**Kick-off: three-finger research gripper**

University robotics laboratories want a robotic hand for grasping research. They write their own controllers and do their own repairs. We will build a three-finger gripper with eight driven axes, ten a year.

**What it must do**
- Hold 0.5 kg in an object 80 mm across, with twice the clamping force that just prevents slip. Assume a friction of 0.35.
- Take objects from 10 to 130 mm across, with fingers opposed, round a ball, or in a pinch.
- Move any axis through its whole travel within 1 s.
- Report grip force to within 2 N. After switch-on, know how far each finger is bent without moving it.
- Keep hold of the payload when the emergency stop cuts the motor supply. A trapped hand, up to 80 mm thick, must still come free with less than 30 N.
- Spread fully open, a finger takes 25 N outward at 25 mm from its tip, or 16 N at about 70 mm.

**What it fits**
- It hangs from a six-axis arm, behind a wrist force sensor up to 80 mm across. The face is ISO 9409-1-50-4-M6: four M6 on a 50 mm circle, a 31.5 mm pilot and a 6 mm dowel.
- The arm's lead ends in an eight-pole, A-coded M12 connector, 2 A a pin. It brings 12 V for the motors, a separate 12 V for logic, and RS-485. Total draw is 43 W at most.
- Mass up to 4 kg. Wrist face to fingertip up to 350 mm. Behind the fingers, everything stays within a 210 mm circle.

**Where it works**
- Indoors, dry, 10 to 35 °C. A grasp may be held for an hour.
- Users change worn gripping surfaces and finger pivots with hand tools, without opening the drives.

**Who makes it**
We are a small precision machine shop with three-axis mills and one fitter. Any mould must be one that we can mill ourselves.

**Design reasoning**

**What the grip asks for**

The payload weighs 4.9 N. Held between two sides at a friction of 0.35 it needs 4.9 / (2 x 0.35) = 7 N a side, so the factor of two makes 14 N. If one finger opposes the other two, that single finger carries all 14 N. I size every finger for it.

Eight axes have to be shared among three fingers. If all three swivel, five drives remain for bending, and one finger is poorer than the rest. With one fixed finger and two that swivel through 90°, each finger gets two bending drives: 3 x 2 + 2 = 8. At one end of the swivel the pair opposes the fixed finger; at the other the two face each other; halfway they close round a ball.

**Fingers that stay parallel**

Each finger has three phalanges, 71, 49 and 48 mm long. I could let the middle joint curl in proportion to the first, but then flat-sided objects meet tilted pads. Instead a parallel link ties the second phalanx to the finger's base, so it stays square to the palm. The grip's lever at the first joint is then the same wherever the object touches below the middle joint.

The first joint swings 60°. The roots are 46.5 mm apart, each first phalanx reaches out 71 x sin 60° = 61.5 mm, and each pad takes back 7.5 mm. That opens 154 mm between pads. Closed, with straight tips, the pads still stand 31.5 mm apart, or 53 mm between the swivelling fingers. Smaller things are pinched between the tips of the two swivelling fingers, which bend 45°.

At an 80 mm object the first phalanx leans 20°, so the lever is 71 x cos 20° = 66.7 mm and the first joint needs 14 x 0.0667 = 0.93 N·m. At the very tip, the last joint needs 14 x 0.048 = 0.67 N·m.

**Where eight motors go**

A 17 mm motor does not fit in a phalanx 14.5 mm thick, and leads would have to cross the joints. A palm of 60 x 59 x 29 mm takes three flexion gearmotors side by side at most, each 49.7 mm long with encoder and brake, and not eight. So the drives sit in a drum behind the palm, and push rods reach the fingers.

On a swivelling finger, rods from a fixed motor would twist. I therefore turn the whole module, both flexion motors included, with its finger. The rods run down a hollow neck on the swivel axis. The price is a drum wide enough for the modules to sweep in, and a slack loop in each module's lead.

A swivel module turns on a 6803 bearing at the neck and a small one in the lid, 77.6 mm apart. The 25 N finger load, 157.5 mm below the neck bearing, puts 51 N on the upper bearing and 76 N on the lower.

**The flexion drive**

Motor current says little about grip behind a reduction of nearly a thousand, because friction hides it. Strain gauges on the fingers would need wires there. I put a spring coupling between the last gear and the crank, and read its twist with a 12-bit magnetic sensor. Four springs allow 15° each way and give about 1.73 N·m at the stop. One count is 0.088°, or 0.01 N·m, which is 0.15 N at the pad. A second sensor reads the idler, which turns less than once, so the position is known at switch-on.

The ratio is 84 x 62/22 x 68/17 = 947. The motor's 2.2 mN·m gives 2.2 x 84 x 0.7 x 11.27 x 0.94 = 1.37 N·m at the crank, and 1.64 N·m at the drivers' current limit. That is only 5% inside the coupling's range, less than springs commonly vary, so the controller has to stop lower, by the twist. After linkage friction, and with a little in hand, I rate the first joint at 1.16 N·m and the tip at 1.05.

Each flexion motor has a 1 mN·m brake that shuts when the motor supply falls. A stronger brake would lock a trapped hand in. This one slips at 0.95 N·m at the crank, or about 1.6 with gear friction.

All levers are 8 mm. The tip's lever stands up to 52° off square to its rod, so the rod carries 1.64 / (0.008 x cos 52°) = 333 N. The crank pin, 3 mm thick and in one piece with its shaft, takes that 1.6 mm from its web: 333 x 1.6 / 2.65 = 201 MPa, well under the yield of tempered 42CrMo4. But the corner at the web is drawn sharp, and its fatigue has to be worked out before release. The parallel link carries most, when a nearly open finger presses with its very tip: 1.64 x 0.92 / 0.0355 = 42.5 N there, and 42.5 x 97 / 6.8 = 610 N in the link, or 68 MPa on a 3 x 3 mm bush. No ball bearing that fits a 6.4 mm eye carries that, so links and axles run in PTFE-lined bushes on hardened pins.

The swivels need less. The payload's weight on a pad 54 mm off the axis gives 4.9 x 0.054 = 0.26 N·m, against 0.72 rated from a 246:1 gearmotor and 30:82 teeth. They get neither coupling nor brake.

**Making ten a year**

Thirty phalanges of each kind do not pay for a casting tool, so they are milled from 7075. The turrets, with neck and knuckle in one piece, are turned and milled from the same alloy. Palm, plates and module frames are milled 6061. Links and rods are laser-cut from 450 HB sheet and their eyes reamed in a jig; the sheet is hard as bought, so no heat treatment moves the eyes. Rockers, crank shafts and coupling wheels are 42CrMo4. The NBR finger covers are pressed in moulds we can mill, and pulled on without glue. The drum's shell is printed in PA12.

The six drive plates are one part; a module's second plate is the first turned over. Gearmotors, bearings, bushes, dowels and the M12 connector are bought. Gear cutting, hardening and grinding are beyond our mills, and still have to be placed outside.

**Leads, assembly and repair**

The connector feeds a hub board, and four leads go on to identical driver boards, one on each module and one for the swivels. The twist sensor turns with its wheel, so its lead is clamped at the board, swings in a tray and is held again in a groove.

Drives are built on the bench, two to a module. A complete swivel module, finger included, slides sideways into an open slot in the floor plate. Posts, lid, shell and wrist adapter follow. For repair, covers pull off and axles drive out with the drum shut.

**Check against the brief**

- Payload: met by calculation; with the first phalanx upright, the worst case, 14 x 0.071 = 0.99 N·m is needed and 1.16 rated.
- Objects of 10 to 130 mm: met, 154 mm open; below 31.5 mm only between the tips of the swivelling fingers, which reach in about 31 mm each and so close their 53 mm gap.
- Travel within 1 s: not shown yet, 60/76 = 0.79 s, 45/76 = 0.59 s and 90/110 = 0.82 s, before acceleration. Whether starting and stopping fit into the 0.18 s left has to be worked out with the rotors' inertia.
- Grip force to 2 N: missed at high grip, to be tested below it. Resolution is ample, but linkage friction alone is about 8% at the first joint and 16% at the tip, and each coupling needs calibrating. At the current limit a nearly open finger reads 1.64 / 0.0355 = 46.2 N and presses with 42.5 N, which is 3.7 N less. When the grip is eased, friction turns round, and the same reading means 46.2 / 0.92 = 50.2 N. I therefore also calibrate each finger at its pads, both closing and easing, and its driver board has to correct the reading for the way the finger last moved; how much scatter is left has to be tested.
- Bend known at switch-on: met, the idler turns once in 90° of its wheel, and a joint bends 60° at most. The swivels have to find their stop pins first.
- Holding without power: met for the fingers' bending, 0.50 N·m needed at most and 0.95 held. The swivels hold by gear friction alone; to be tested, and if they give way at 0.26 N·m they need brakes.
- Freeing a hand: 1.6 / 0.0667 = 24 N, plus some linkage friction; to be tested. A nearly open finger has half the lever and takes up to 45 N, but only on something thicker than 80 mm.
- 25 N and 16 N on an open finger: met. The stops take them, and the parallel link sees 25 x 73 / 6.8 = 268 N, about 116 MPa where it is hollowed beside its eyes, a tenth of the sheet's yield. Without power a closed finger gives way at about 22.5 N.
- Wrist and sensor: met. The hand's four screws, at radius 51 mm, clear a sensor of 94 mm.
- Supply: 8 x 0.36 + 6 x 0.06 = 3.24 A for motors and brakes on two pins and 0.3 A for logic, 42.5 W of 43. That leaves out the tolerance of the drivers' limit, so it isn't shown; the limit has to be reckoned with it, and lowered if need be.
- Mass: 3.1 kg estimated; to be weighed.
- Size: met, 311.5 mm of 350 from wrist face to closed fingertip, and 184.8 mm of 210 across the shell.
- An hour's grasp at 35 °C: 0.99 of the 1.16 N·m rated, but a warm motor bears less; the drum has no fan, so its heat has to be worked out and its temperature is to be tested.
- Repair: met for covers and axles; missed for the push rods and their lower pivots, which come out only with the module opened. Before release, each rod needs a lower end that unfastens below the palm; whether a joint for 333 N fits there and still passes the neck has to be worked out, and it may add play at the fingertip. The model doesn't yet have this lower end. Changing the links' pressed pins is to be tested.

Two weak spots remain. A spring takes up the play in the tip's drive, but the other link eyes leave an estimated 0.5 mm at the fingertip. And the last gear stage carries 1.64 / 0.017 = 96 N on 3.2 mm of face at the current limit, so I expect finite flank life there and want it run on the first hand. How many grasps it stands must be calculated before release; if too few, the wheel has to be harder or wider.

design.py (build123d, millimetres) builds the pieces and their assembly, and ends with product, the parts list, where each made piece names the folder of its shop programs. Its other words: bodies: what moves as one, the first standing still; joins: how the copies of a body hold; joints: a tree, each at 0 in the pose drawn; stops: copies that meet at the end of a range; loops: pins that close a linkage; couples: gears, screws, belts and cables; springs: their two ends; cables: drawn only; order: each copy with the way it comes from, and how far; show: about six seconds of the product at work; stands: false if it is held, hung or bolted down; mounted: what a wall, door or bench holds; part_of: the larger machine; yearly: how many are made in a year; spec: the ratings, loads, sizes and flows of such a product; drives: what moves each axis; tools: tool points with their payload; tolerances: datums, sizes and fits that matter, by piece. Part 1 of 3:

FILE: design.py
"""Three-finger research gripper with eight driven axes: one fixed and two swivelling fingers under a drum that holds the drives."""
import math

from build123d import *


# ---------------------------------------------------------------- sizes
# Heights count from the palm's face. In a finger's frame x points outward, y runs along its axles and z up.
PALM_FACE = 146  # over the tips of the open fingers
LEAD = 0.3  # lead-in chamfer of seats, spigots and shaft ends
PRESS, PIN_PRESS, BEARING_PRESS, RUN, SLIP = 0.02, 0.015, 0.01, 0.03, 0.02  # fits, on the diameter; a ground pin is 0.005 tight at least, and strains a 7075 boss to 380 MPa at most
FIT_BAND = 0.015  # plus or minus, on the milled widths that locate one piece in another
PITCH = {2: 0.4, 2.5: 0.45, 3: 0.5, 4: 0.7, 16: 1.5, 17: 1}
CLEARANCE = {2: 2.2, 2.5: 2.7, 3: 3.4, 4: 4.5, 6: 6.6}
COUNTERBORE = {3: 6, 4: 8, 6: 11}
CORNER, SLOT_CORNER, WIDE_CORNER, POCKET_R = 1.6, 1.3, 2.6, 3.5  # inside corners left by cutters of 3, 2.5, 5 and 6 mm
PLAY, GLUE_GAP = 0.2, 0.05  # round what only has to pass, and in a bonded seat
SUNK_HEAD = 2.24  # ISO 10642 head, in diameters

# Palm and finger bases
PALM_LEFT, PALM_RIGHT, PALM_WIDTH, PALM_HEIGHT = -29, 31, 59, 29
SWIVEL_X, SWIVEL_Y, FIXED_X = -22, 34, 24.5
TURRET_D, TURRET_TOP, BASE_BOTTOM = 34, 4.5, -7.5
BASE_LEFT, BASE_RIGHT, BASE_WIDTH, BASE_LIP = 3, 39, 33, 5
TURRET_GAP = 0.5
PALM_POCKET, PALM_POCKET_X, PALM_FLOOR = (43, 36), 6.5, 8
ROD_WAY, ROD_WAY_X = (12.6, 15), -0.8  # slot for the fixed finger's push rods
BASE_SCREWS = [(x, y) for x in (9, 24) for y in (-12.7, 12.7)]
BASE_DOWEL, BASE_THREAD = (9, 0), 4.8
PALM_SCREWS, PALM_THREAD = [(23, -23.5), (23, 23.5), (-22, 0)], 8
PALM_DOWELS = [(8, -23.5), (8, 23.5)]
DOWEL_D, DOWEL_LENGTH = 3, 8

# Finger
ROOT_Z, FIRST, SECOND, THIRD = -13.5, 71, 49, 48
OPEN, TIP_RANGE, SWIVEL_RANGE, TWIST = 60, 45, 90, 15
FINGER_WIDTH, BACK, FIRST_PAD, PAD, CROWN, COVER_EDGE = 33, 11, -5.5, -6, 1.5, 1
BEVEL_LENGTH, BEVEL_DEPTH, COVER_GAP, COVER_TIP = 9, 3.8, 0.3, 1.5
COVER_STRETCH, PAD_STRETCH, COVER_RELIEF = 0.2, 0.2, 0.2  # a cover is stretched so far on each side and more on its pad, so the fingers pass by 0.6; its ends stand off the joints
COVER_LIP, FIRST_LIPS, COVER_NOTCH = 8, (4, 9), 5.7  # a pad ends in a lip, and a back is notched for the links' eyes, so far from the axle
CORE_BACK, CORE_FRONT, WEB_TOP, WEB_END, ROOT_FLOOR = 10, -4.5, -3.2, 4.7, 1.2
CHEEK_R, HUB_R, LUG_ROUND, LUG_BACK = 4.5, 4.2, 6, 10.9  # knuckles round the axles
# Layers across a finger, from its middle outward: a rod in its fork, links and ears, cheeks and lugs
ROD_Y, FORK_Y, LINK_Y, CHEEK_Y = (1.6, 4.6), (0.1, 6.1), (6.3, 9.3), (9.5, 15.5)
FORK_SLOT, CHEEK_WALL, CHEEK_BOSS = (ROD_Y[0] - PLAY / 2, ROD_Y[1] + PLAY / 2), 2.5, 10  # a cheek is thinned between its bosses
RIB_LENGTH, SLOT_FLOOR, SLOT_END, ROD_SLOT_FLOOR, ROD_SLOT_END = 14, -2.5, 3.5, 3.4, 8.6
SLEEVE_ROOM, SLEEVE_ROOM_END = HUB_R + PLAY, 5.5  # for a rocker between two ears
END_WALL, HEAD_WALL, CHEEK_CORNER = 3, 6, 1  # across a channel's ends; a cheek's back stops so far short of its axle
LEVER, FLEX_LEVER_ANGLE, TIP_LEVER_ANGLE, LINK_ANGLE = 8, 30, 52, 28  # above the horizontal in the open hand
AXLE_D, AXLE_LENGTH, PIN_D, BASE_PIN_D, PIN_CHAMFER = 4, 30, 3, 4, 0.15
BASE_PIN, LINK_PIN_LENGTH, LEVER_PIN, TIP_PIN_LENGTH = 9, LINK_Y[1] - FORK_Y[0], 6, 16
EYE_R, LINK_WIDTH, LINK_THICK, LINK_SWING = 3.2, 3.6, 3, 53  # a lever stands so far from square to its link at most
ROCKER_HEEL = (5.5, 8.5)
ROD_OFFSET, ROD_WIDTH, ROD_KNEES, ROD_PASS = 6, 5.5, (14, 12), 2.1  # the push rods are cranked; one passes the neck with its eyes so far off the axis
LEVER_ROOM, LEVER_ROOM_TOP = (-4.7, 11.4), 1.5
TIP_SPRING_D, TIP_SPRING_WIRE, TIP_SPRING_COILS, TIP_SPRING_FREE, TIP_SPRING_Y = 4.2, 0.5, 34, 23.9, -4  # lengths count inside the hooks
ANCHOR, ANCHOR_D = (-0.5, -15), 2  # the tip spring's pin in the second phalanx

# PTFE-lined bushes of the axles and of the links, and thrust washer: bore, outside, width
FINGER_BEARING, BUSH, WASHER = (4, 5.5, 4), (3, 4.5, 3), (4.1, 6.5, 0.5)
BEARING_PLAY, WASHER_SINK = 0.01, 0.35  # a bush is burnished to this play in its eye

# Ball bearings: bore, outside, width, flange diameter, flange width
PINION_BEARING, IDLER_BEARING, WHEEL_BEARING = (5, 13, 4, 15, 1), (4, 10, 4, 11.6, 0.8), (5, 9, 3, 10.2, 0.6)
CRANK_BEARING, JOURNAL_BEARING, NECK_BEARING = (15, 24, 5, 26, 1.1), (6, 13, 5, 15, 1.1), (17, 26, 5, 26, 0)
FLANGE_PLAY, PINION_SEAT = 0.2, PINION_BEARING[2] + PLAY
CRANK_SINK = CRANK_BEARING[4] + 0.1  # a crank's two bearings meet before their flanges seat, so that its end screw clamps rings only

BODY_D, SHELL_WALL, SHELL_PLAY, SHELL_MOUTH, SHELL_SCREW_RADIUS, PLATE = 180, 2, 0.4, 160, 85, 6
FLOOR_TOP, LID_Z = PALM_HEIGHT + PLATE, 112
POST_FLATS, POST_RADIUS, POST_ANGLES, POST_THREAD = 10, 83, (0, 70, 180, 290), 9.5
POST_SPIGOT, POST_SEAT = (7, 1.8), (7.05, 2)  # diameter and length; the spigots put the lid in line with the floor plate
NECK_D, NECK_BORE, NECK_TOP = 17, 14, 47.2  # a turret overhangs the palm, so its hollow shaft stands in view at the corner
NECK_COLLAR, NECK_FLATS, NECK_THREAD_Z, NECK_LEAD = (19, 3), 16, 41, 0.6  # the collar's diameter and height; the thread is M17 x 1
NUT_FLATS, NUT_HEIGHT, NUT_ROOM = 20, 4, (24, 5.2)  # at 8 N m it clamps with 2.4 kN, four times the rods' pull
SWIVEL_RADIUS, SWIVEL_ANGLE = math.hypot(SWIVEL_X, SWIVEL_Y), math.degrees(math.atan2(SWIVEL_Y, SWIVEL_X))
SLOT_WIDTH, CARRIER_WIDTH, CARRIER_LENGTH, CARRIER_FLANGE, CARRIER_BORE = 30, 49, 43, 3, 23.5
CARRIER_SCREWS, CARRIER_PAD = [(38.5, -20), (38.5, 20)], (9, 5)
ADAPTER_D, ADAPTER_FLANGE, ADAPTER_HUB_D, ADAPTER_HEIGHT, ADAPTER_PILOT, ADAPTER_BORE, EDGE = 112, 4, 66, 12, (32, 3), 25, 1
ADAPTER_SCREW_RADIUS, ADAPTER_DOWEL_ANGLE, ADAPTER_DOWEL_D, ADAPTER_DOWEL_LENGTH, ADAPTER_DOWEL_SEAT = 51, 225, 4, 8, 4.5
WRIST_CIRCLE, WRIST_SPIGOT, WRIST_SINK, WRIST_DOWEL_D, WRIST_DOWEL_DEPTH = 50, (31.5, 3), 7, 6, 10  # ISO 9409-1-50-4-M6
SOCKET_RADIUS, SOCKET_THREAD, SOCKET_STUB, SOCKET_LEAD_D = 69, 16, 7, 3
# Pockets that lighten the two plates: radius, width, first and last angle
LID_POCKETS = [(33, 22, -88, 88), (33, 22, 158, 202), (68, 20, 82, 168), (68, 20, 192, 278), (68, 20, 302, 348)]
FLOOR_POCKETS, PLATE_POCKET_DEPTH = [(56, 40, 172, 188), (60, 30, -10, 10), (60, 30, 76, 82), (60, 30, -82, -76)], 4
STAND_RADIUS, STAND_ANGLE, STAND_SIZE, STAND_PAD, STAND_THREAD = 74, 36, (7, 32, 47), 1.5, 6
STAND_SCREWS, STAND_WINDOW, STAND_WINDOW_Z = [(0, -10), (0, 10)], (22, 22), 20
HUB_WIDTH, HUB_Y, HUB_INLET_Y, HUB_FRONT_X, HUB_BACK_X = 40, (-24, 19), -10, 11.5, 8

# Drive module, one over each finger
CRANK_Z, FOOT_Z, BLOCK_HALF, BLOCK_WIDTH, TONGUE_END = 74, 42.5, 15, 34, 16.5
FOOT_SCREWS, FOOT_DOWELS, FOOT_BORE, SCREW_SINK = [(x, y) for x in (-10, 10) for y in (-13, 13)], [(0, -14.5), (0, 14.5)], 15, 3.2
KEY_WIDTH, KEY_HEIGHT, KEY_Y, KEY_ROUND, NOTCH_DEPTH = 7, 1.5, 11.5, 1, 4.2
TONGUE_HALF, HEAD_HEIGHT, HEAD_BOSS_D, JOURNAL_LENGTH, JOURNAL_FLOAT = 14.5, 6, 9, 16, 0.3
FIN_X, FIN_END = (2, 10), -4
BUS_LEAD_D, MOTOR_LEAD_D, LEAD_D, CLIP_X, CLIP_Y, CLIP_SIZE = 2.4, 1.4, 1, 9.5, 7.5, (8, 6, 6)
STUB_D, STUB_PILOT = 38, 3

# Flexion drive, on a plate whose z runs outward from the module's middle
PLATE_Z, PLATE_HALF, PLATE_WAIST, MOTOR_LOBE, LOBE_BEVEL, LOBE_FOOT = (6.9, 16.9), 24, -8, 9.5, 5, 2
BOSS_TOP, GUARD_POST, GUARD_POST_X = 23.6, (6, 5), 31  # the boss brings the gearhead's face up to the mesh
PLATE_SCREWS = [(x, y) for x in (-10.5, 10.5) for y in (-20, 20)]
FIRST_STAGE, LAST_STAGE, SWIVEL_STAGE = (0.4, 22, 62), (0.5, 17, 68), (0.8, 30, 82)  # module, pinion, wheel
BACKLASH, IDLER_ANGLE, MOTOR_ANGLE, SENSOR_ANGLE = 0.06, 18, 64, -30
DISC_D, DISC_Z, WHEEL_Z, HUB_D, SHOULDER_D, HUB_STEP = 32.4, (17.1, 20.3), (20.5, 23.7), 7.4, 17, 0.2
HEX, CRANK_R, WEB_Z, CRANK_BORE, CRANK_BORE_END, END_THREAD = 5.1, 11.5, (4.7, 6.7), 10, 12.3, 6.2
HEX_PRESS, HEX_LEAD = 0.03, 0.4  # the spring disc is pressed on its hexagon
CLAMP_GAP, IDLER_PLAY = 0.4, 0.2  # the crank shaft's steps end short of what its screw clamps; the idler's end stands proud of its bearing
SPRING_D, SPRING_WIRE, SPRING_COILS, SPRING_FREE = 4.8, 0.85, 7, 12.1  # ends ground square, and to within 0.05 of the free length
SPRING_RADIUS, SPRING_ANGLE, POCKET_LENGTH, POCKET_WIDTH, POCKET_DEPTH, POCKET_CORNER = 11.4, 38, 12, 6.2, 2.4, 0.8
POCKET_STAGGER = 0.4  # between the wheel's and the disc's pockets: two springs press each way at rest, so the coupling has no play
STOP_RADIUS, STOP_ANGLE, STOP_D, STOP_LENGTH = 13.5, 90, 2.5, 5
WHEEL_LEAD = 115  # the sensor's screws stand so far ahead of the crank pin
IDLER_PINION_Z, IDLER_WHEEL_Z, IDLER_SHANK_D, IDLER_LEAD = (20, 24), (24, 27), 6.4, 0.2
PINION_Z, PINION_HUB_D, PINION_TOP, PINION_SCREW_Z = (23.9, 27.2), 7.6, 31.6, 29.4
MAGNET_D, MAGNET_HEIGHT, CAP_FACE_D, CAP_HEIGHT, CAP_FLATS = 6, 1.5, 6.5, 2.4, 8
STUD_D, STUD_LENGTH, STUD_RELIEF = 2.5, 5, (1.9, 1.1)
SENSOR_SCREWS, BRACKET_HEIGHT, BRACKET_BOSS_D, BRACKET_RING = [(-7, 0), (7, 0)], 5, 4.2, (5, 6.8)
BOARD, THIN_BOARD, BOARD_CORNER, SENSOR_BOARD, SENSOR_EAR_R, SENSOR_WIRE_Y = 1.6, 1, 2, (10, 12), 2.6, 4.6
SENSOR_THREAD, SENSOR_RELIEF = 4.6, (2.6, 1.1)  # the relief opens a screw's hole into the flange's recess beside it
LEAD_CLIP_HEIGHT, LEAD_CLIP_GAP = 1.8, (8.8, 0.8)  # the gap spans the test pads and squeezes the lead
DRIVER_X, DRIVER_WIDTH, DRIVER_Y, DRIVER_PAD, DRIVER_SCREW_Y, DRIVER_SCREW_Z, DRIVER_THREAD = 38, 36, (-29, 25), 6, 3, 13.1, 5.2
DRIVER_RELIEF, DRIVER_RELIEF_Z = 0.5, 10.6  # beside its screw's pad a drive plate stands off the board's tracks
MOTOR_SOCKET_Y, ANGLE_SOCKET_Y, TWIST_SOCKET_Y, SOCKET_HEIGHT, BUS_SOCKET_HEIGHT = 18.9, 9.5, 8, 3, 4

# Gear guard, which is also the tray for the twist sensor's lead
GUARD_Z, GUARD_TOP, GUARD_R, GUARD_FOOT_R, GUARD_SCREW_RADIUS = (28, 29.6), 32, 13.5, 2.4, 10
GUARD_GAP, GUARD_WALL = 1, 1.2  # from what turns beside it; round the tray
TRAY_X, TRAY_Y, TRAY_KNEES = (10, 34.5), (-6, 10), (21.5, 24)
GROOVE_X, GROOVE_ANGLE, GROOVE_MOUTH, GROOVE_WIDTH, LEAD_BEND = 31, 45, 3, 0.9, 5  # a crooked groove, tighter than the lead, holds the loop's fixed end
KEEPER_X, KEEPER_THICK, KEEPER_SLIT = (17, 21), 0.9, 1.2

# Gearmotor: 17 mm motor with encoder on a 16 mm planetary gearhead
GEARHEAD_D, MOTOR_D, MOTOR_LENGTH, ENCODER_D, ENCODER_LENGTH = 16, 17, 17, 15, 1.4
FLEX_GEARHEAD, SWIVEL_GEARHEAD, BRAKE_D, BRAKE_LENGTH = 25.3, 29.4, 10, 6
MOTOR_PILOT, MOTOR_SCREWS, MOTOR_THREAD, MOTOR_WALL = 7, [(0, -6), (0, 6)], 4, 2
SHAFT_D, SHAFT_LENGTH, SHAFT_FLAT = 3, 10, 1.1

# Swivel drive
SWIVEL_WHEEL_Z, SWIVEL_HUB_D, SWIVEL_MOTOR_ANGLE, SWIVEL_MOTOR_Z = (38.5, FOOT_Z), 19.6, -16, 45
SWIVEL_PINION_BOTTOM, SWIVEL_PINION_HUB, SWIVEL_HUB_ROOM, SWIVEL_SCREW_Z = 33.5, 10, 12, 36.5  # the hub hangs under the teeth, which run next to the gearhead
SWIVEL_STOP_RADIUS, SWIVEL_STOP_D, SWIVEL_STOP_LENGTH, SWIVEL_STOP_SEAT, SWIVEL_SLOT_DEPTH = 22, 4, 8, 5, 3
MOUNT_WIDTH, MOUNT_LEG, MOUNT_SCREWS, MOUNT_SINK = 19, (14, 23), [(18.5, -5), (18.5, 5)], 1.5


# ---------------------------------------------------------------- helpers
UP, DOWN = (Align.CENTER, Align.CENTER, Align.MIN), (Align.CENTER, Align.CENTER, Align.MAX)
CUT = Mode.SUBTRACT


def polar(radius, angle, about=(0, 0)):
    return about[0] + radius * math.cos(math.radians(angle)), about[1] + radius * math.sin(math.radians(angle))


def centres(stage):
    return stage[0] * (stage[1] + stage[2]) / 2


def span(pair):
    return pair[1] - pair[0]


def middle(pair):
    return (pair[0] + pair[1]) / 2


IDLER = polar(centres(LAST_STAGE), IDLER_ANGLE)
MOTOR = polar(centres(FIRST_STAGE), MOTOR_ANGLE, IDLER)
FLEX_PIN = polar(LEVER, FLEX_LEVER_ANGLE - OPEN)
LINK_PIN, TIP_PIN = polar(LEVER, LINK_ANGLE), polar(LEVER, TIP_LEVER_ANGLE)
ROD_LENGTH = CRANK_Z - ROOT_Z
TIP_SPRING_RUN = (TIP_PIN[0] - ANCHOR[0], TIP_PIN[1] - SECOND - ANCHOR[1])
TIP_SPRING_LENGTH = math.hypot(*TIP_SPRING_RUN) + (ANCHOR_D + PIN_D) / 2  # the hooks bear on the pins' far sides
IDLER_SENSOR = Pos(*IDLER) * Rot(0, 0, SENSOR_ANGLE)
IDLER_SENSOR_SCREWS = [tuple((IDLER_SENSOR * Pos(*at)).position)[:2] for at in SENSOR_SCREWS]
MOTOR_SEAT = Pos(*MOTOR) * Rot(0, 0, MOTOR_ANGLE)  # its screws stand square to the line of centres, clear of the idler wheel
BOSS_SCREWS = [tuple((MOTOR_SEAT * Pos(*at)).position)[:2] for at in MOTOR_SCREWS]
GUARD_SCREWS = [(GUARD_POST_X, PLATE_WAIST + GUARD_POST[1] / 2), polar(GUARD_SCREW_RADIUS, -45, MOTOR)]
GROOVE_KNEE = (GROOVE_X, TWIST_SOCKET_Y)
SENSOR_TOP = BRACKET_HEIGHT + THIN_BOARD
SPRING_LENGTH = POCKET_LENGTH - POCKET_STAGGER
SPRINGS = [(half + way * SPRING_ANGLE, -way) for half in (0, 180) for way in (-1, 1)]  # angle, and the way that the disc's pocket is staggered
NECK_BEARING_Z = (FLOOR_TOP + CARRIER_FLANGE - NECK_BEARING[2], FLOOR_TOP + CARRIER_FLANGE)
SHAFT_END, IDLER_END = WHEEL_Z[0] + WHEEL_BEARING[2] - CLAMP_GAP, PLATE_Z[0] - IDLER_PLAY
CRANK_HEX_Z = (PLATE_Z[1] - CLAMP_GAP, WHEEL_Z[0] - CLAMP_GAP)
ROOT_R = BASE_BOTTOM - ROOT_Z - COVER_GAP
DRIVER_SCREWS = [(side * DRIVER_SCREW_Z, side * DRIVER_SCREW_Y) for side in (-1, 1)]
KEYS = [(0, side * middle((KEY_Y, BLOCK_WIDTH / 2))) for side in (-1, 1)]
POSTS = [polar(POST_RADIUS, angle) for angle in POST_ANGLES]
SWIVEL_AXES = [(SWIVEL_X, -SWIVEL_Y), (SWIVEL_X, SWIVEL_Y)]
SWIVEL_MOTORS = [polar(centres(SWIVEL_STAGE), way * SWIVEL_MOTOR_ANGLE, axis) for way, axis in zip((1, -1), SWIVEL_AXES)]
SLOTS = [Pos(*axis) * Rot(0, 0, way * SWIVEL_ANGLE) for way, axis in zip((-1, 1), SWIVEL_AXES)]
STANDS = [Rot(0, 0, way * STAND_ANGLE) * Pos(STAND_RADIUS, 0) for way in (-1, 1)]
FLOOR_CARRIER_SCREWS = [tuple((slot * Pos(*at)).position)[:2] for slot in SLOTS for at in CARRIER_SCREWS]
FLOOR_STAND_SCREWS = [tuple((stand * Pos(*at)).position)[:2] for stand in STANDS for at in STAND_SCREWS]
FLOOR_FOOT_SCREWS = [(FIXED_X + x, y) for x, y in FOOT_SCREWS]
FLOOR_MOUNT_SCREWS = [(mx + x, my + y) for mx, my in SWIVEL_MOTORS for x, y in MOUNT_SCREWS]
MOUNT_SEATS = [(x + middle(MOUNT_LEG), y) for x, y in SWIVEL_MOTORS]
ADAPTER_SCREWS, ADAPTER_DOWEL = [polar(ADAPTER_SCREW_RADIUS, angle) for angle in range(0, 360, 90)], polar(ADAPTER_SCREW_RADIUS, ADAPTER_DOWEL_ANGLE)
WRIST_SCREWS, SHELL_SCREWS = ([polar(radius, angle) for angle in range(45, 360, 90)] for radius in (WRIST_CIRCLE / 2, SHELL_SCREW_RADIUS))
SWIVEL_SLOT_ANGLES = (180 - SWIVEL_ANGLE - SWIVEL_RANGE / 2, SWIVEL_ANGLE + SWIVEL_RANGE / 2)
WRIST_DOWEL, SOCKET = (WRIST_CIRCLE / 2, 0), polar(SOCKET_RADIUS, STAND_ANGLE)
HEAD_TOP = LID_Z - JOURNAL_FLOAT - JOURNAL_BEARING[4] - CRANK_Z
JOURNAL_DEPTH = JOURNAL_BEARING[2] - JOURNAL_BEARING[4] + 0.5


def level(z):
    return Plane.XY.offset(z)


def side_view(y):
    """Sketch plane at y with x to the right and z up; it extrudes toward -y."""
    return Plane.XZ.offset(-y)


def back_view(x):
    """Sketch plane at x with y to the right and z up; it extrudes toward +x."""
    return Plane.YZ.offset(x)


def on_top(points, z):
    return Locations([Pos(x, y, z) for x, y in points])


def underneath(points, z):
    return Locations([Pos(x, y, z) * Rot(180, 0, 0) for x, y in points])


def on_side(points, y):
    """Places on the face at y, for holes that run toward the middle plane."""
    return Locations([Pos(x, y, z) * Rot(-90 if y > 0 else 90, 0, 0) for x, z in points])


def on_end(points, x):
    return Locations([Pos(x, y, z) * Rot(0, 90 if x > 0 else -90, 0) for y, z in points])


def hole(d, depth, lead=0.0):
    Cylinder(d / 2, depth, align=DOWN, mode=CUT)
    if lead:
        Cone(d / 2, d / 2 + lead, lead, align=DOWN, mode=CUT)


def core_depth(d, depth):
    """How deep a blind thread is drilled."""
    return depth + 2 * PITCH[d]


def blind_thread(d, depth):
    hole(d, depth)
    hole(d - PITCH[d], core_depth(d, depth))


def blind_dowel_hole(d, depth, press=PRESS):
    hole(d - press, depth, LEAD)
    hole(d - 0.2, depth + 0.6)


def sunk_hole(d, depth):
    hole(CLEARANCE[d], depth, (SUNK_HEAD * d - CLEARANCE[d]) / 2)


def counterbored_hole(d, depth, sink):
    hole(CLEARANCE[d], depth)
    hole(COUNTERBORE[d], sink)


def flanged_seat(bearing, depth, sink=None):
    """Bore for the outer ring, with a recess whose floor stops the flange."""
    sink = sink or bearing[4]
    hole(bearing[3] + FLANGE_PLAY, sink)
    with Locations((0, 0, -sink)):
        hole(bearing[1] - BEARING_PRESS, depth - sink, LEAD)


def stop_slot(z, depth, radius, angle, travel, pin):
    """Arc slot about that angle, in which a pin travels so many degrees; it is cut from z toward +z."""
    sweep = travel - 2 * math.degrees(PLAY / 2 / radius)
    with BuildSketch(level(z)) as slot:
        SlotArc(CenterArc((0, 0), radius, angle - sweep / 2, sweep, mode=Mode.PRIVATE), pin + PLAY)
    extrude(slot.sketch, depth, mode=CUT)


def arc_pockets(z, way, pockets):
    with BuildSketch(level(z)) as outlines:
        for radius, width, first, last in pockets:
            SlotArc(CenterArc((0, 0), radius, first, last - first, mode=Mode.PRIVATE), width)
    extrude(outlines.sketch, way * PLATE_POCKET_DEPTH, mode=CUT)


def half_section(*points):
    """Outline (radius, z) of a turned piece."""
    with BuildSketch(Plane.XZ) as sketch:
        Polygon(*points, align=None)
    return sketch.sketch


def tangent(centre, radius, other, other_radius=0.0):
    """Ends of the line that touches two circles on the right, going from the first to the second."""
    dx, dy = other[0] - centre[0], other[1] - centre[1]
    angle = math.degrees(math.atan2(dy, dx) - math.acos((radius - other_radius) / math.hypot(dx, dy)))
    return polar(radius, angle, centre), polar(other_radius, angle, other)


def belted(plane, *circles):
    """The face inside a belt laid anticlockwise round circles (centre, radius); radius 0 is a corner."""
    runs = [tangent(*a, *b) for a, b in zip(circles, circles[1:] + circles[:1])]
    with BuildSketch(plane) as sketch:
        with BuildLine():
            for (centre, radius), before, after in zip(circles, runs[-1:] + runs, runs):
                if radius:
                    start, end = (math.degrees(math.atan2(p[1] - centre[1], p[0] - centre[0])) for p in (before[1], after[0]))
                    CenterArc(centre, radius, start, (end - start) % 360)
                Line(*after)
        make_face()
    return sketch.sketch


def gear_outline(module, teeth, z):
    """Involute teeth of 20 degrees at height z, the first one on +x."""
    pitch = module * teeth / 2
    base, tip, root = pitch * math.cos(math.radians(20)), pitch + module, pitch - 1.25 * module
    involute = lambda r: math.tan(math.acos(base / r)) - math.acos(base / r)
    half = lambda r: math.degrees((math.pi / 2 - BACKLASH) / teeth + involute(pitch) - involute(max(r, base)))
    radii = [max(base, root) + (tip - max(base, root)) * k / 4 for k in range(5)]
    edges = []
    for angle in (360 * k / teeth for k in range(teeth)):
        for way in (-1, 1):
            edges.append(Edge.make_spline([Vector(polar(r, angle + way * half(r))) for r in radii]))
            if root < base:
                edges.append(Edge.make_line(polar(root, angle + way * half(root)), polar(base, angle + way * half(root))))
        edges.append(Edge.make_three_point_arc(*(polar(tip, angle + way * half(tip)) for way in (-1, 0, 1))))
        edges.append(Edge.make_three_point_arc(polar(root, angle + half(root)), polar(root, angle + 180 / teeth), polar(root, angle + 360 / teeth - half(root))))
    face = Face(Wire(edges))
    return Pos(0, 0, z) * (face if face.normal_at().Z > 0 else -face)


def mesh_angle(driver_angle, driver_teeth, teeth, direction, near=0):
    """Turn of a gear that lies in that direction from its mate, so that their teeth mesh; the one nearest to near."""
    angle = direction + 180 + (direction - driver_angle) * driver_teeth / teeth + 180 / teeth
    return angle + round((near - angle) * teeth / 360) * 360 / teeth


# ---------------------------------------------------------------- palm and finger bases
def make_palm():
    with BuildPart() as palm:
        with BuildSketch():
            with Locations(((PALM_LEFT + PALM_RIGHT) / 2, 0)):
                Rectangle(PALM_RIGHT - PALM_LEFT, PALM_WIDTH)
            with Locations([slot * Pos(NECK_D / 2, 0) for slot in SLOTS]):  # the corners give way to the swivel necks
                SlotCenterToCenter(NECK_D, NECK_D + 2 * TURRET_GAP, mode=CUT)
        extrude(amount=PALM_HEIGHT)
        with underneath(SWIVEL_AXES, 0):
            hole(TURRET_D + 2 * TURRET_GAP, TURRET_TOP + TURRET_GAP)
        with BuildSketch(level(PALM_FLOOR)):
            with Locations((PALM_POCKET_X, 0)):
                RectangleRounded(*PALM_POCKET, POCKET_R)
        extrude(amount=PALM_HEIGHT, mode=CUT)
        with BuildSketch():
            with Locations((FIXED_X + ROD_WAY_X, 0)):
                RectangleRounded(*ROD_WAY, WIDE_CORNER)
        extrude(amount=PALM_HEIGHT, mode=CUT)
        with Locations((PALM_RIGHT, 0, 0)):  # the rods' knees swing under the wall, behind the fixed base's lip
            Box(ROD_WAY[0], ROD_WAY[1], LEVER_ROOM_TOP, align=UP, mode=CUT)
        with on_top(BASE_SCREWS, PALM_FLOOR):
            hole(CLEARANCE[3], PALM_FLOOR)
        with underneath([BASE_DOWEL], 0):
            hole(DOWEL_D + RUN, PALM_FLOOR, LEAD)
        with on_top(PALM_SCREWS, PALM_HEIGHT):
            blind_thread(4, PALM_THREAD)
        with on_top(PALM_DOWELS, PALM_HEIGHT):
            blind_dowel_hole(DOWEL_D, DOWEL_LENGTH / 2)
    return palm.part


def shoulder(x):
    """A point of the first phalanx's sloping shoulder. It lies on one flat of the lugs when the finger is open, and on the other when it is closed."""
    slope = math.radians(OPEN / 2)
    return x, -(WEB_END + x * math.sin(slope)) / math.cos(slope)


def add_knuckle():
    """Under a turret or the fixed base: two lugs for the root axle's bearings, and room for the levers between them."""
    buried = BASE_BOTTOM + 1
    flats = [(x, ROOT_Z + shoulder(-abs(x))[1]) for x in (CORE_FRONT, 0, LUG_BACK)]
    with BuildSketch(side_view(0)) as lug:
        Polygon(*flats, (LUG_BACK, buried), (CORE_FRONT, buried), align=None)
        fillet(lug.vertices().sort_by(Axis.Y)[0], LUG_ROUND)
    extrude(lug.sketch, CHEEK_Y[1], both=True)
    with Locations((0, 0, BASE_BOTTOM)):
        Box(3 * LUG_BACK, 2 * CHEEK_Y[0], -ROOT_Z, align=DOWN, mode=CUT)
    with BuildSketch(level(BASE_BOTTOM)) as room:
        with Locations((middle(LEVER_ROOM), 0)):
            RectangleRounded(span(LEVER_ROOM), 2 * CHEEK_Y[0], WIDE_CORNER)
    extrude(room.sketch, LEVER_ROOM_TOP - BASE_BOTTOM, mode=CUT)
    bush_seats(ROOT_Z)
    with on_side([(LINK_PIN[0], ROOT_Z + LINK_PIN[1])], -CHEEK_Y[1]):
        hole(BASE_PIN_D - PIN_PRESS, span(CHEEK_Y))


def bush_seats(z):
    for y in (-CHEEK_Y[1], CHEEK_Y[1]):
        with on_side([(0, z)], y):
            hole(FINGER_BEARING[1] - PRESS, span(CHEEK_Y), LEAD)


def make_turret():
    """In one piece with its hollow neck, in which the push rods run. A nut draws the swivel wheel and the bearing against the neck's collar; two flats clock the wheel."""
    rim, neck, collar, bottom, seat = TURRET_D / 2, NECK_D / 2, NECK_COLLAR[0] / 2, ROOT_Z - WEB_END, NECK_BEARING_Z[0]
    with BuildPart() as turret:
        revolve(half_section((0, BASE_BOTTOM), (rim, BASE_BOTTOM), (rim, TURRET_TOP), (neck, TURRET_TOP), (neck, seat - NECK_COLLAR[1]), (collar, seat - NECK_COLLAR[1]),
                             (collar, seat), (neck, seat), (neck, NECK_TOP - NECK_LEAD), (neck - NECK_LEAD, NECK_TOP), (0, NECK_TOP)), Axis.Z)
        add_knuckle()
        with Locations((0, 0, bottom)):
            Cylinder(rim, NECK_TOP - bottom, align=UP, mode=Mode.INTERSECT)
        with on_top([(0, 0)], NECK_TOP):
            hole(NECK_BORE, NECK_TOP - BASE_BOTTOM)
        with Locations([(0, side * NECK_FLATS, NECK_BEARING_Z[1] - LEAD) for side in (-1, 1)]):
            Box(NECK_D, NECK_FLATS, NECK_TOP, align=UP, mode=CUT)
    return turret.part


def make_neck_nut():
    with BuildPart() as nut:
        with BuildSketch():
            RegularPolygon(NUT_FLATS / 2, 6, major_radius=False)
        extrude(amount=NUT_HEIGHT)
        with underneath([(0, 0)], 0):
            hole(NECK_D, NUT_HEIGHT, LEAD)
    return nut.part


def make_fixed_base():
    """About the root axle, like a turret. Its lip rests against the palm's side."""
    left, step, right = (x - FIXED_X for x in (BASE_LEFT, PALM_RIGHT, BASE_RIGHT))
    with BuildPart() as base:
        with BuildSketch(side_view(0)):
            Polygon((left, 0), (left, BASE_BOTTOM), (right, BASE_BOTTOM), (right, BASE_LIP), (step, BASE_LIP), (step, 0), align=None)
        extrude(amount=BASE_WIDTH / 2, both=True)
        add_knuckle()
        with BuildSketch():
            with Locations((ROD_WAY_X, 0)):
                RectangleRounded(*ROD_WAY, WIDE_CORNER)
        extrude(amount=BASE_BOTTOM, mode=CUT)
        with on_top([(x - FIXED_X, y) for x, y in BASE_SCREWS], 0):
            blind_thread(3, BASE_THREAD)
        with on_top([(BASE_DOWEL[0] - FIXED_X, BASE_DOWEL[1])], 0):
            blind_dowel_hole(DOWEL_D, DOWEL_LENGTH / 2)
    return base.part


def make_base_pin():
    """Hardened and ground. Its thick end fills the lug, and its thin end carries the parallel link."""
    thin, thick, step = PIN_D / 2, BASE_PIN_D / 2, CHEEK_Y[0] - LINK_Y[0]
    with BuildPart() as pin:
        revolve(half_section((0, 0), (thin - PIN_CHAMFER, 0), (thin, PIN_CHAMFER), (thin, step), (thick - PIN_CHAMFER, step), (thick, step + PIN_CHAMFER),
                             (thick, BASE_PIN), (0, BASE_PIN)), Axis.Z)
    return pin.part


def make_link_pin():
    """Hardened and ground. It fills a fork and a link's whole eye, which no stock length does."""
    with BuildPart() as pin:
        Cylinder(PIN_D / 2, LINK_PIN_LENGTH, align=UP)
        chamfer(pin.edges().filter_by(GeomType.CIRCLE), PIN_CHAMFER)
    return pin.part


# ---------------------------------------------------------------- finger: each phalanx hangs down -z from its axle, its back toward +x
def channel(y0, y1, top, bottom, floor=WEB_TOP, corner=CORNER):
    """A pocket from the back of a phalanx."""
    with BuildSketch(back_view(floor)) as outline:
        with Locations(((y0 + y1) / 2, (top + bottom) / 2)):
            RectangleRounded(y1 - y0, top - bottom, corner)
    extrude(outline.sketch, CORE_BACK - floor + 1, mode=CUT)


def open_channel(top, length):
    """Between two cheeks that end in bosses for the next axle's bearings."""
    thin, beyond = CHEEK_Y[1] - CHEEK_WALL, -length - 2 * CHEEK_R
    channel(-thin, thin, top, CHEEK_BOSS - length, corner=WIDE_CORNER)
    channel(-CHEEK_Y[0], CHEEK_Y[0], top, beyond)
    channel(-CHEEK_Y[0], CHEEK_Y[0], WEB_END - length, beyond, CORE_FRONT - 1)
    bush_seats(-length)


def sleeve_room():
    """A pocket from the front, which leaves an ear on each side of the rocker."""
    with BuildSketch(back_view(SLEEVE_ROOM)) as outline:
        with Locations((0, -SLEEVE_ROOM_END)):
            RectangleRounded(2 * LINK_Y[0], 4 * HUB_R, CORNER, align=(Align.CENTER, Align.MIN))
    extrude(outline.sketch, CORE_FRONT - SLEEVE_ROOM, mode=CUT)


def axle_hole():
    """The axle slips through all but the far ear, and is tight in that alone. A thrust washer lies in each side of the head."""
    for y in (-LINK_Y[1], LINK_Y[1]):
        with on_side([(0, 0)], y):
            hole(WASHER[1] + GLUE_GAP, WASHER_SINK)
    with on_side([(0, 0)], LINK_Y[1] - WASHER_SINK):
        hole(AXLE_D + SLIP, LINK_Y[1] - WASHER_SINK + FORK_Y[1], LEAD)
        hole(AXLE_D - PIN_PRESS, 2 * LINK_Y[1])


def make_first_phalanx():
    """Two ears and a fork for the push rod above, a channel with two cheeks below."""
    front, back, fork_top = shoulder(CORE_FRONT), shoulder(CORE_BACK), FLEX_PIN[1] + EYE_R
    with BuildPart() as phalanx:
        extrude(belted(side_view(CHEEK_Y[1]), (front, 0), ((0, -FIRST), CHEEK_R), ((CORE_BACK, CHEEK_CORNER - FIRST), 0), (back, 0)), 2 * CHEEK_Y[1])
        with BuildSketch(side_view(0)) as ear:
            Circle(HUB_R)
            Polygon(tangent((0, 0), HUB_R, front)[0], front, (CORE_FRONT, -RIB_LENGTH), (ROOT_FLOOR, -RIB_LENGTH), (ROOT_FLOOR, 0), align=None)
            fillet(ear.vertices().sort_by_distance((ROOT_FLOOR, -HUB_R))[0], CORNER)
        extrude(amount=LINK_Y[1], both=True)
        with Locations((CORE_BACK, -middle(FORK_Y), fork_top)):
            Box(CORE_BACK, span(FORK_Y), fork_top + RIB_LENGTH, align=(Align.MAX, Align.CENTER, Align.MAX))
        sleeve_room()
        for y0, y1 in ((-CHEEK_Y[0], -FORK_Y[1]), (0, CHEEK_Y[0])):
            with BuildSketch(side_view(y1)):
                Polygon(shoulder(ROOT_FLOOR), (ROOT_FLOOR, -RIB_LENGTH - CORNER), (CORE_BACK, -RIB_LENGTH - CORNER), back, align=None)
            extrude(amount=y1 - y0, mode=CUT)
        channel(-FORK_Y[0], LINK_Y[0], 2 * HUB_R, -RIB_LENGTH - 2 * CORNER)
        channel(-FORK_SLOT[1], -FORK_SLOT[0], 2 * HUB_R, -ROD_SLOT_END, ROD_SLOT_FLOOR, SLOT_CORNER)
        open_channel(-RIB_LENGTH, FIRST)
        axle_hole()
        with on_side([FLEX_PIN], -FORK_Y[1]):
            hole(PIN_D - PIN_PRESS, span(FORK_Y))
    return phalanx.part


def make_second_phalanx():
    """Two ears and a rib for the parallel link above, a channel with two cheeks below. The rocker's heel lands beside the short link's way."""
    front, back = (CORE_FRONT, -WEB_END), (CORE_BACK, -WEB_END)
    with BuildPart() as phalanx:
        extrude(belted(side_view(CHEEK_Y[1]), (front, 0), ((0, -SECOND), CHEEK_R), ((CORE_BACK, CHEEK_CORNER - SECOND), 0), (back, 0)), 2 * CHEEK_Y[1])
        extrude(belted(side_view(LINK_Y[1]), ((0, 0), HUB_R), (front, 0), ((HUB_R, -WEB_END), 0)), 2 * LINK_Y[1])
        extrude(belted(side_view(-FORK_Y[0]), (LINK_PIN, EYE_R), ((HUB_R, LINK_PIN[1] + EYE_R), 0), ((HUB_R, -WEB_END), 0), (back, 0)), span(FORK_Y))
        sleeve_room()
        channel(-FORK_Y[0], ROD_Y[1] + PLAY, 2 * HUB_R, -WEB_END - 2 * HEAD_WALL)
        open_channel(-WEB_END - HEAD_WALL, SECOND)
        axle_hole()
        with on_side([LINK_PIN], -FORK_Y[1]):
            hole(PIN_D - PIN_PRESS, span(FORK_Y))
        with on_side([ANCHOR], -CHEEK_Y[1]):
            hole(ANCHOR_D - PIN_PRESS, 2 * CHEEK_Y[1])
        with on_side([(TIP_PIN[0], TIP_PIN[1] - SECOND)], -CHEEK_Y[1]):  # the tip lever's pin goes in here, and is driven out from the other side
            hole(PIN_D + PLAY, 2 * CHEEK_Y[1])
    return phalanx.part


def make_third_phalanx():
    """With a forked lever for the short link. Its heels meet the cheeks above when the finger is straight."""
    (x, z), (corner_x, corner_z) = tangent((0, 0), CHEEK_R, (CORE_BACK, CHEEK_CORNER))
    heel = x - z * (corner_x - x) / (corner_z - z)
    with BuildPart() as phalanx:
        with BuildSketch(side_view(0)):
            Polygon((CORE_FRONT, -WEB_END), (CORE_FRONT, COVER_TIP - THIRD), (CORE_BACK, COVER_TIP - THIRD), (CORE_BACK, 0), (heel, 0), (x, z), (0, 0), (0, -WEB_END), align=None)
            Circle(WEB_END, mode=CUT)
        extrude(amount=CHEEK_Y[1], both=True)
        head = [((0, 0), HUB_R), ((CORE_FRONT, -WEB_END), 0), ((CORE_BACK, -WEB_END), 0), ((CORE_BACK, 0), 0)]
        extrude(belted(side_view(LINK_Y[1]), *head), 2 * LINK_Y[1])
        extrude(belted(side_view(FORK_Y[1]), *head, (TIP_PIN, EYE_R)), span(FORK_Y))
        channel(*FORK_SLOT, 3 * HUB_R, -SLOT_END, SLOT_FLOOR, SLOT_CORNER)
        channel(CHEEK_WALL - CHEEK_Y[1], CHEEK_Y[1] - CHEEK_WALL, -WEB_END - END_WALL, COVER_TIP + END_WALL - THIRD, corner=POCKET_R)
        axle_hole()
        with on_side([TIP_PIN], FORK_Y[1]):
            hole(PIN_D - PIN_PRESS, span(FORK_Y))
    return phalanx.part


def cover_section(pad, z):
    """Square back, crowned gripping face."""
    half = FINGER_WIDTH / 2
    with BuildSketch(level(z)) as section:
        with BuildLine():
            Polyline((pad, -half), (BACK, -half), (BACK, half), (pad, half))
            ThreePointArc((pad, half), (pad - CROWN, 0), (pad, -half))
        make_face()
        fillet(section.vertices(), COVER_EDGE)
    return section.sketch


def cover_end(pad, swing):
    """A cover's end at a joint that swings so far, from the back to the pad, as (x, distance from the axle)."""
    x = PAD + BEVEL_DEPTH
    knee = COVER_GAP - x * math.tan(math.radians(swing / 2))
    beyond = pad - CROWN - 1
    return [(BACK + 1, COVER_GAP), (0, COVER_GAP), (x, knee), (beyond, knee + (BEVEL_LENGTH - knee) * (beyond - x) / (pad - x))]


def cover_bore(length, notches=(), closed=False):
    """The inside of a cover, carried on beyond its open ends. It grips its phalanx between the bevels, and stands clear of the joints."""
    x, thick, wide = (CORE_BACK + CORE_FRONT) / 2, CORE_BACK - CORE_FRONT, 2 * CHEEK_Y[1]
    with BuildPart() as bore:
        with Locations((x + PAD_STRETCH / 2, 0, 0)):
            Box(thick - 2 * COVER_STRETCH - PAD_STRETCH, wide - 2 * COVER_STRETCH, length - (COVER_TIP if closed else 0), align=DOWN)
        for z, way in ((-BEVEL_LENGTH, UP),) if closed else ((-BEVEL_LENGTH, UP), (BEVEL_LENGTH - length, DOWN)):
            with Locations((x, 0, z)):
                Box(thick, wide + 2 * COVER_RELIEF, length, align=way)
        for z, way in notches:
            with Locations((BACK, 0, z)):
                Box(4 * (BACK - CORE_BACK), 2 * (CHEEK_Y[0] + PLAY), length, align=way)
    return bore.part


def first_cover_bore():
    return cover_bore(FIRST, [(COVER_NOTCH - FIRST, DOWN)])


def second_cover_bore():
    return cover_bore(SECOND, [(-COVER_NOTCH, UP), (COVER_NOTCH - SECOND, DOWN)])


def cover_lips(*ends, wall=CORE_FRONT):
    """Squares a wall off where a bevel would run out to a feather edge; each end is a range of z."""
    for end in ends:
        with Locations((wall, 0, middle(end))):
            Box(2 * (CROWN - PAD + CORE_FRONT), 2 * (CHEEK_Y[1] + COVER_RELIEF), span(end), mode=CUT)


def make_first_cover():
    back, line, knee, toe = [((x, s - FIRST), 0) for x, s in cover_end(FIRST_PAD, OPEN)]
    top = (ROOT_R - back[0][0] * math.sin(math.radians(OPEN))) / math.cos(math.radians(OPEN))
    with BuildPart() as cover:
        extrude(cover_section(FIRST_PAD, -FIRST), FIRST + 2 * ROOT_R)
        outline = belted(side_view(FINGER_WIDTH), ((0, 0), ROOT_R), ((toe[0][0], -BEVEL_LENGTH), 0), toe, knee, line, back, ((back[0][0], top), 0))
        extrude(outline, 2 * FINGER_WIDTH, mode=Mode.INTERSECT)
        add(first_cover_bore(), mode=CUT)
        cover_lips((-FIRST_LIPS[0], ROOT_R), (-FIRST, FIRST_LIPS[1] - FIRST))
        cover_lips((-COVER_LIP, ROOT_R), wall=CORE_BACK)
        with on_side([(0, -FIRST)], FINGER_WIDTH):  # a notch for the middle axle to pass
            hole(AXLE_D + 2 * PLAY, 2 * FINGER_WIDTH)
    return cover.part


def make_second_cover():
    with BuildPart() as cover:
        extrude(cover_section(PAD, -SECOND), SECOND)
        with BuildSketch(side_view(0)):
            Polygon(*[(x, -s) for x, s in cover_end(PAD, OPEN)], *[(x, s - SECOND) for x, s in cover_end(PAD, TIP_RANGE)[::-1]], align=None)
        extrude(amount=FINGER_WIDTH, both=True, mode=Mode.INTERSECT)
        add(second_cover_bore(), mode=CUT)
        cover_lips((-COVER_LIP, 0), (-SECOND, COVER_LIP - SECOND))
    return cover.part

def make_tip_cover():
    top = [(x, -s) for x, s in cover_end(PAD, TIP_RANGE)]
    with BuildPart() as cover:
        extrude(cover_section(PAD, -THIRD), THIRD)
        fillet(cover.edges().group_by(Axis.Z)[0], COVER_EDGE / 2)
        with BuildSketch(side_view(0)):
            Polygon(*top, (top[-1][0], -THIRD - 1), (top[0][0], -THIRD - 1), align=None)
        extrude(amount=FINGER_WIDTH, both=True, mode=Mode.INTERSECT)
        add(cover_bore(THIRD, closed=True), mode=CUT)
        cover_lips((-COVER_LIP, 0))
    return cover.part


def link(length):
    """Flat link along +x, hollowed beside each eye to clear the hub that its lever turns about."""
    aside, along = polar(LEVER, LINK_SWING)
    with BuildPart() as part:
        with BuildSketch():
            Rectangle(length, LINK_WIDTH, align=(Align.MIN, Align.CENTER))
            with Locations((along, -aside), (length - along, -aside)):
                Circle(SLEEVE_ROOM, mode=CUT)
            with Locations((0, 0), (length, 0)):
                Circle(EYE_R)
                Circle((BUSH[1] - BEARING_PRESS) / 2, mode=CUT)
        extrude(amount=LINK_THICK)
    return part.part


def make_long_link():
    """Twice in the first phalanx: as the parallel link, and for the tip."""
    return link(FIRST)


def make_short_link():
    return link(SECOND)


def make_push_rod():
    """From its lower eye up +y to the crank. It is hollowed to clear the root rocker when the finger is closed."""
    inner, outer = zip((-ROD_OFFSET - ROD_WIDTH / 2, -ROD_OFFSET + ROD_WIDTH / 2), ROD_KNEES)
    lower = [inner, (-LINK_WIDTH / 2, 0), tangent((0, 0), EYE_R, outer)[0], outer]
    with BuildPart() as rod:
        with BuildSketch():
            Polygon(*lower, *[(x, ROD_LENGTH - y) for x, y in lower[::-1]], align=None)
            with Locations((-FLEX_PIN[0], -FLEX_PIN[1])):
                Circle(SLEEVE_ROOM, mode=CUT)
            with Locations((0, 0), (0, ROD_LENGTH)):
                Circle(EYE_R)
                Circle((BUSH[1] - BEARING_PRESS) / 2, mode=CUT)
        extrude(amount=LINK_THICK)
    return rod.part


def make_rocker():
    """A sleeve on two bushes, with a fork whose pin hands the tip's drive on. On the middle axle its heel is the tip's closing stop."""
    heel = [(tuple((Rot(0, 0, TIP_RANGE - TIP_LEVER_ANGLE) * Pos(x, -WEB_END)).position)[:2], 0) for x in ROCKER_HEEL]
    with BuildPart() as rocker:
        extrude(belted(Plane.XY, ((0, 0), HUB_R), *heel, ((LEVER, 0), EYE_R)), span(FORK_Y))
        with Locations((0, 0, span(FORK_Y) / 2)):
            Cylinder(2 * LEVER, span(FORK_SLOT), mode=CUT)
        Cylinder(HUB_R, 2 * FORK_Y[1], align=UP)
        for places, z in ((on_top, 2 * FORK_Y[1]), (underneath, 0)):
            with places([(0, 0)], z):
                hole(FINGER_BEARING[1] - PRESS, FORK_Y[1], LEAD)
        with underneath([(LEVER, 0)], 0):
            hole(PIN_D - PIN_PRESS, span(FORK_Y))
    return rocker.part


def coil(d, wire, length):
    with BuildPart() as spring:
        Cylinder(d / 2, length, align=UP)
        Cylinder(d / 2 - wire, length, align=UP, mode=CUT)
    return spring.part


def make_tip_spring():
    """Hooked on the anchor pin and the tip's pin. It keeps all six eyes of the tip's drive bearing on the side that a grasp loads."""
    return coil(TIP_SPRING_D, TIP_SPRING_WIRE, TIP_SPRING_LENGTH)


# ---------------------------------------------------------------- flexion drive: origin on the crank's axis in the module's middle plane
def make_drive_plate():
    """Carries one gearmotor, idler and crank shaft. The second plate of a module is this one turned over."""
    left, right, top, shoulder = MOTOR[0] - MOTOR_LOBE, MOTOR[0] + MOTOR_LOBE, MOTOR[1] + MOTOR_LOBE, MOTOR[1] + LOBE_BEVEL
    lobe = [(right, shoulder), (right - LOBE_BEVEL, top), (left + LOBE_BEVEL, top), (left, shoulder)]
    pad = [(DRIVER_X, side * DRIVER_PAD / 2 - DRIVER_SCREW_Y) for side in (-1, 1)]
    with BuildPart() as plate:
        with BuildSketch(level(PLATE_Z[0])) as outline:
            with BuildLine():
                Polyline((left, PLATE_HALF), (-BLOCK_HALF, PLATE_HALF), (-BLOCK_HALF, -PLATE_HALF), (BLOCK_HALF, -PLATE_HALF), (BLOCK_HALF, PLATE_WAIST),
                         (right, PLATE_WAIST), *pad, (right, LOBE_FOOT), *lobe, close=True)
            make_face()
            for corner, radius in (((left, PLATE_HALF), CORNER), ((BLOCK_HALF, PLATE_WAIST), WIDE_CORNER), ((right, LOBE_FOOT), WIDE_CORNER)):
                fillet(outline.vertices().sort_by_distance(corner)[0], radius)
            with Locations((0, -PLATE_HALF), (0, PLATE_HALF)):  # for the keys of foot and head
                RectangleRounded(KEY_WIDTH + RUN, 2 * NOTCH_DEPTH, WIDE_CORNER, mode=CUT)
        extrude(amount=span(PLATE_Z))
        with Locations((DRIVER_X, 0, DRIVER_RELIEF_Z)):
            Box(2 * DRIVER_RELIEF, 2 * PLATE_HALF, span(PLATE_Z), align=DOWN, mode=CUT)
        with BuildSketch(level(PLATE_Z[1])):  # the motor's boss, and a post for the guard
            Polygon((left, MOTOR[1] - MOTOR_LOBE), (right, MOTOR[1] - MOTOR_LOBE), *lobe, align=None)
            with Locations(IDLER):
                Circle(PINION_BEARING[3] / 2 + PLAY, mode=CUT)
            with Locations(GUARD_SCREWS[0]):
                Rectangle(*GUARD_POST)
        extrude(amount=BOSS_TOP - PLATE_Z[1])
        for places, z in ((on_top, PLATE_Z[1]), (underneath, PLATE_Z[0])):
            with places([(0, 0)], z):
                flanged_seat(CRANK_BEARING, span(PLATE_Z), CRANK_SINK)
        with on_top([IDLER], PLATE_Z[1]):
            flanged_seat(PINION_BEARING, PINION_SEAT)
        with underneath([IDLER], PLATE_Z[0]):
            flanged_seat(IDLER_BEARING, span(PLATE_Z))
        with underneath([MOTOR], PLATE_Z[0]):
            hole(GEARHEAD_D + PLAY, BOSS_TOP - PLATE_Z[0] - MOTOR_WALL, LEAD)
            hole(MOTOR_PILOT + SLIP, BOSS_TOP - PLATE_Z[0])
        with on_top(BOSS_SCREWS, BOSS_TOP):
            sunk_hole(2, MOTOR_WALL)
        with on_top(GUARD_SCREWS, BOSS_TOP):
            blind_thread(2, SENSOR_THREAD)
        with on_top(PLATE_SCREWS, PLATE_Z[1]):
            counterbored_hole(3, span(PLATE_Z), SCREW_SINK)
        with underneath(IDLER_SENSOR_SCREWS, PLATE_Z[0]):
            blind_thread(2, SENSOR_THREAD)
            hole(*SENSOR_RELIEF)
        with on_end([(-DRIVER_SCREW_Y, DRIVER_SCREW_Z)], DRIVER_X):
            blind_thread(2.5, DRIVER_THREAD)
    return plate.part


def make_crank_shaft():
    """In one piece with its pin."""
    journal, seat, collar, step = CRANK_BEARING[0] / 2, WHEEL_BEARING[0] / 2, SHOULDER_D / 2, CRANK_HEX_Z[0]
    with BuildPart() as shaft:
        revolve(half_section((0, WEB_Z[0]), (CRANK_R, WEB_Z[0]), (CRANK_R, WEB_Z[1]), (collar, WEB_Z[1]), (collar, PLATE_Z[0]), (journal, PLATE_Z[0]),
                             (journal, step - LEAD), (journal - LEAD, step), (seat, step), (seat, SHAFT_END - LEAD), (seat - LEAD, SHAFT_END), (0, SHAFT_END)), Axis.Z)
        with BuildSketch(level(step)):
            RegularPolygon(HEX / 2, 6, major_radius=False, rotation=WHEEL_LEAD)
        extrude(amount=span(CRANK_HEX_Z))
        with underneath([(0, 0)], WEB_Z[0]):
            hole(CRANK_BORE, CRANK_BORE_END - WEB_Z[0])
        with Locations((LEVER, 0, ROD_Y[0])):
            Cylinder(PIN_D / 2, WEB_Z[0] - ROD_Y[0], align=UP)
        chamfer(shaft.edges().group_by(Axis.Z)[0], PIN_CHAMFER)
        with on_top([(0, 0)], SHAFT_END):
            blind_thread(STUD_D, END_THREAD)
    return shaft.part


def spring_pockets(z, way):
    """Cut from z that way; the wheel's and the disc's are staggered against each other. Their bevelled rims lead the springs in."""
    with BuildSketch(level(z + way * LEAD)) as pockets:
        with Locations([Rot(0, 0, angle) * Pos(SPRING_RADIUS, -way * stagger * POCKET_STAGGER / 2) for angle, stagger in SPRINGS]):
            RectangleRounded(POCKET_WIDTH, POCKET_LENGTH, POCKET_CORNER)
    extrude(pockets.sketch, way * (POCKET_DEPTH - LEAD), mode=CUT)
    extrude(pockets.sketch, -way * LEAD, taper=-45, mode=CUT)


def make_spring_disc():
    """Output half of the coupling, pressed on the crank shaft's hexagon. The arc slot limits the twist."""
    with BuildPart() as disc:
        revolve(half_section((0, PLATE_Z[1]), (SHOULDER_D / 2, PLATE_Z[1]), (SHOULDER_D / 2, DISC_Z[0]), (DISC_D / 2, DISC_Z[0]), (DISC_D / 2, DISC_Z[1]),
                             (HUB_D / 2, DISC_Z[1]), (HUB_D / 2, WHEEL_Z[0]), (0, WHEEL_Z[0])), Axis.Z)
        with BuildSketch(level(PLATE_Z[1])):
            RegularPolygon((HEX - HEX_PRESS) / 2, 6, major_radius=False)
        extrude(amount=WHEEL_Z[0] - PLATE_Z[1], mode=CUT)
        with underneath([(0, 0)], PLATE_Z[1]):
            hole(HEX - PLAY, HEX_LEAD, HEX_LEAD)
        spring_pockets(DISC_Z[1], -1)
        stop_slot(DISC_Z[1] - POCKET_DEPTH, POCKET_DEPTH, STOP_RADIUS, STOP_ANGLE, 2 * TWIST, STOP_D)
    return disc.part


def make_coupling_wheel():
    """Input half of the coupling; it turns on the crank shaft and carries the twist sensor."""
    with BuildPart() as wheel:
        extrude(gear_outline(LAST_STAGE[0], LAST_STAGE[2], WHEEL_Z[0]), span(WHEEL_Z))
        with on_top([(0, 0)], WHEEL_Z[1]):
            flanged_seat(WHEEL_BEARING, span(WHEEL_Z), span(WHEEL_Z) - WHEEL_BEARING[2] + WHEEL_BEARING[4])
        spring_pockets(WHEEL_Z[0], 1)
        with on_top([polar(STOP_RADIUS, STOP_ANGLE)], WHEEL_Z[1]):
            hole(STOP_D - PRESS, span(WHEEL_Z))
        with on_top(SENSOR_SCREWS, WHEEL_Z[1]):
            hole(2, span(WHEEL_Z))
    return wheel.part


def make_spring():
    return coil(SPRING_D, SPRING_WIRE, SPRING_LENGTH)


def make_idler_shaft():
    """The last stage's pinion is cut on it; the hexagon takes the idler wheel."""
    thin, thick, shank, end, step = IDLER_BEARING[0] / 2, PINION_BEARING[0] / 2, IDLER_SHANK_D / 2, IDLER_END, middle(PLATE_Z)
    with BuildPart() as shaft:
        revolve(half_section((0, end), (thin - IDLER_LEAD, end), (thin, end + IDLER_LEAD), (thin, step), (thick - IDLER_LEAD, step), (thick, step + IDLER_LEAD), (thick, PLATE_Z[1]),
                             (shank, PLATE_Z[1]), (shank, IDLER_PINION_Z[0]), (0, IDLER_PINION_Z[0])), Axis.Z)
        extrude(gear_outline(LAST_STAGE[0], LAST_STAGE[1], IDLER_PINION_Z[0]), span(IDLER_PINION_Z))
        with BuildSketch(level(IDLER_WHEEL_Z[0])):
            RegularPolygon(HEX / 2, 6, major_radius=False)
        extrude(amount=span(IDLER_WHEEL_Z))
        with underneath([(0, 0)], end):
            blind_thread(STUD_D, END_THREAD)
    return shaft.part


def make_idler_wheel():
    with BuildPart() as wheel:
        extrude(gear_outline(FIRST_STAGE[0], FIRST_STAGE[2], IDLER_WHEEL_Z[0]), span(IDLER_WHEEL_Z))
        with BuildSketch(level(IDLER_WHEEL_Z[0])):
            RegularPolygon((HEX + RUN) / 2, 6, major_radius=False)
        extrude(amount=span(IDLER_WHEEL_Z), mode=CUT)
    return wheel.part


def make_motor_pinion():
    """Its teeth run next to the gearhead, and its hub stands beyond them."""
    with BuildPart() as pinion:
        extrude(gear_outline(FIRST_STAGE[0], FIRST_STAGE[1], PINION_Z[0]), span(PINION_Z))
        with Locations((0, 0, PINION_Z[1])):
            Cylinder(PINION_HUB_D / 2, PINION_TOP - PINION_Z[1], align=UP)
        with underneath([(0, 0)], PINION_Z[0]):
            hole(SHAFT_D + SLIP, PINION_TOP - PINION_Z[0], LEAD)
        with on_end([(0, PINION_SCREW_Z)], PINION_HUB_D / 2):
            hole(2, PINION_HUB_D / 2)
    return pinion.part
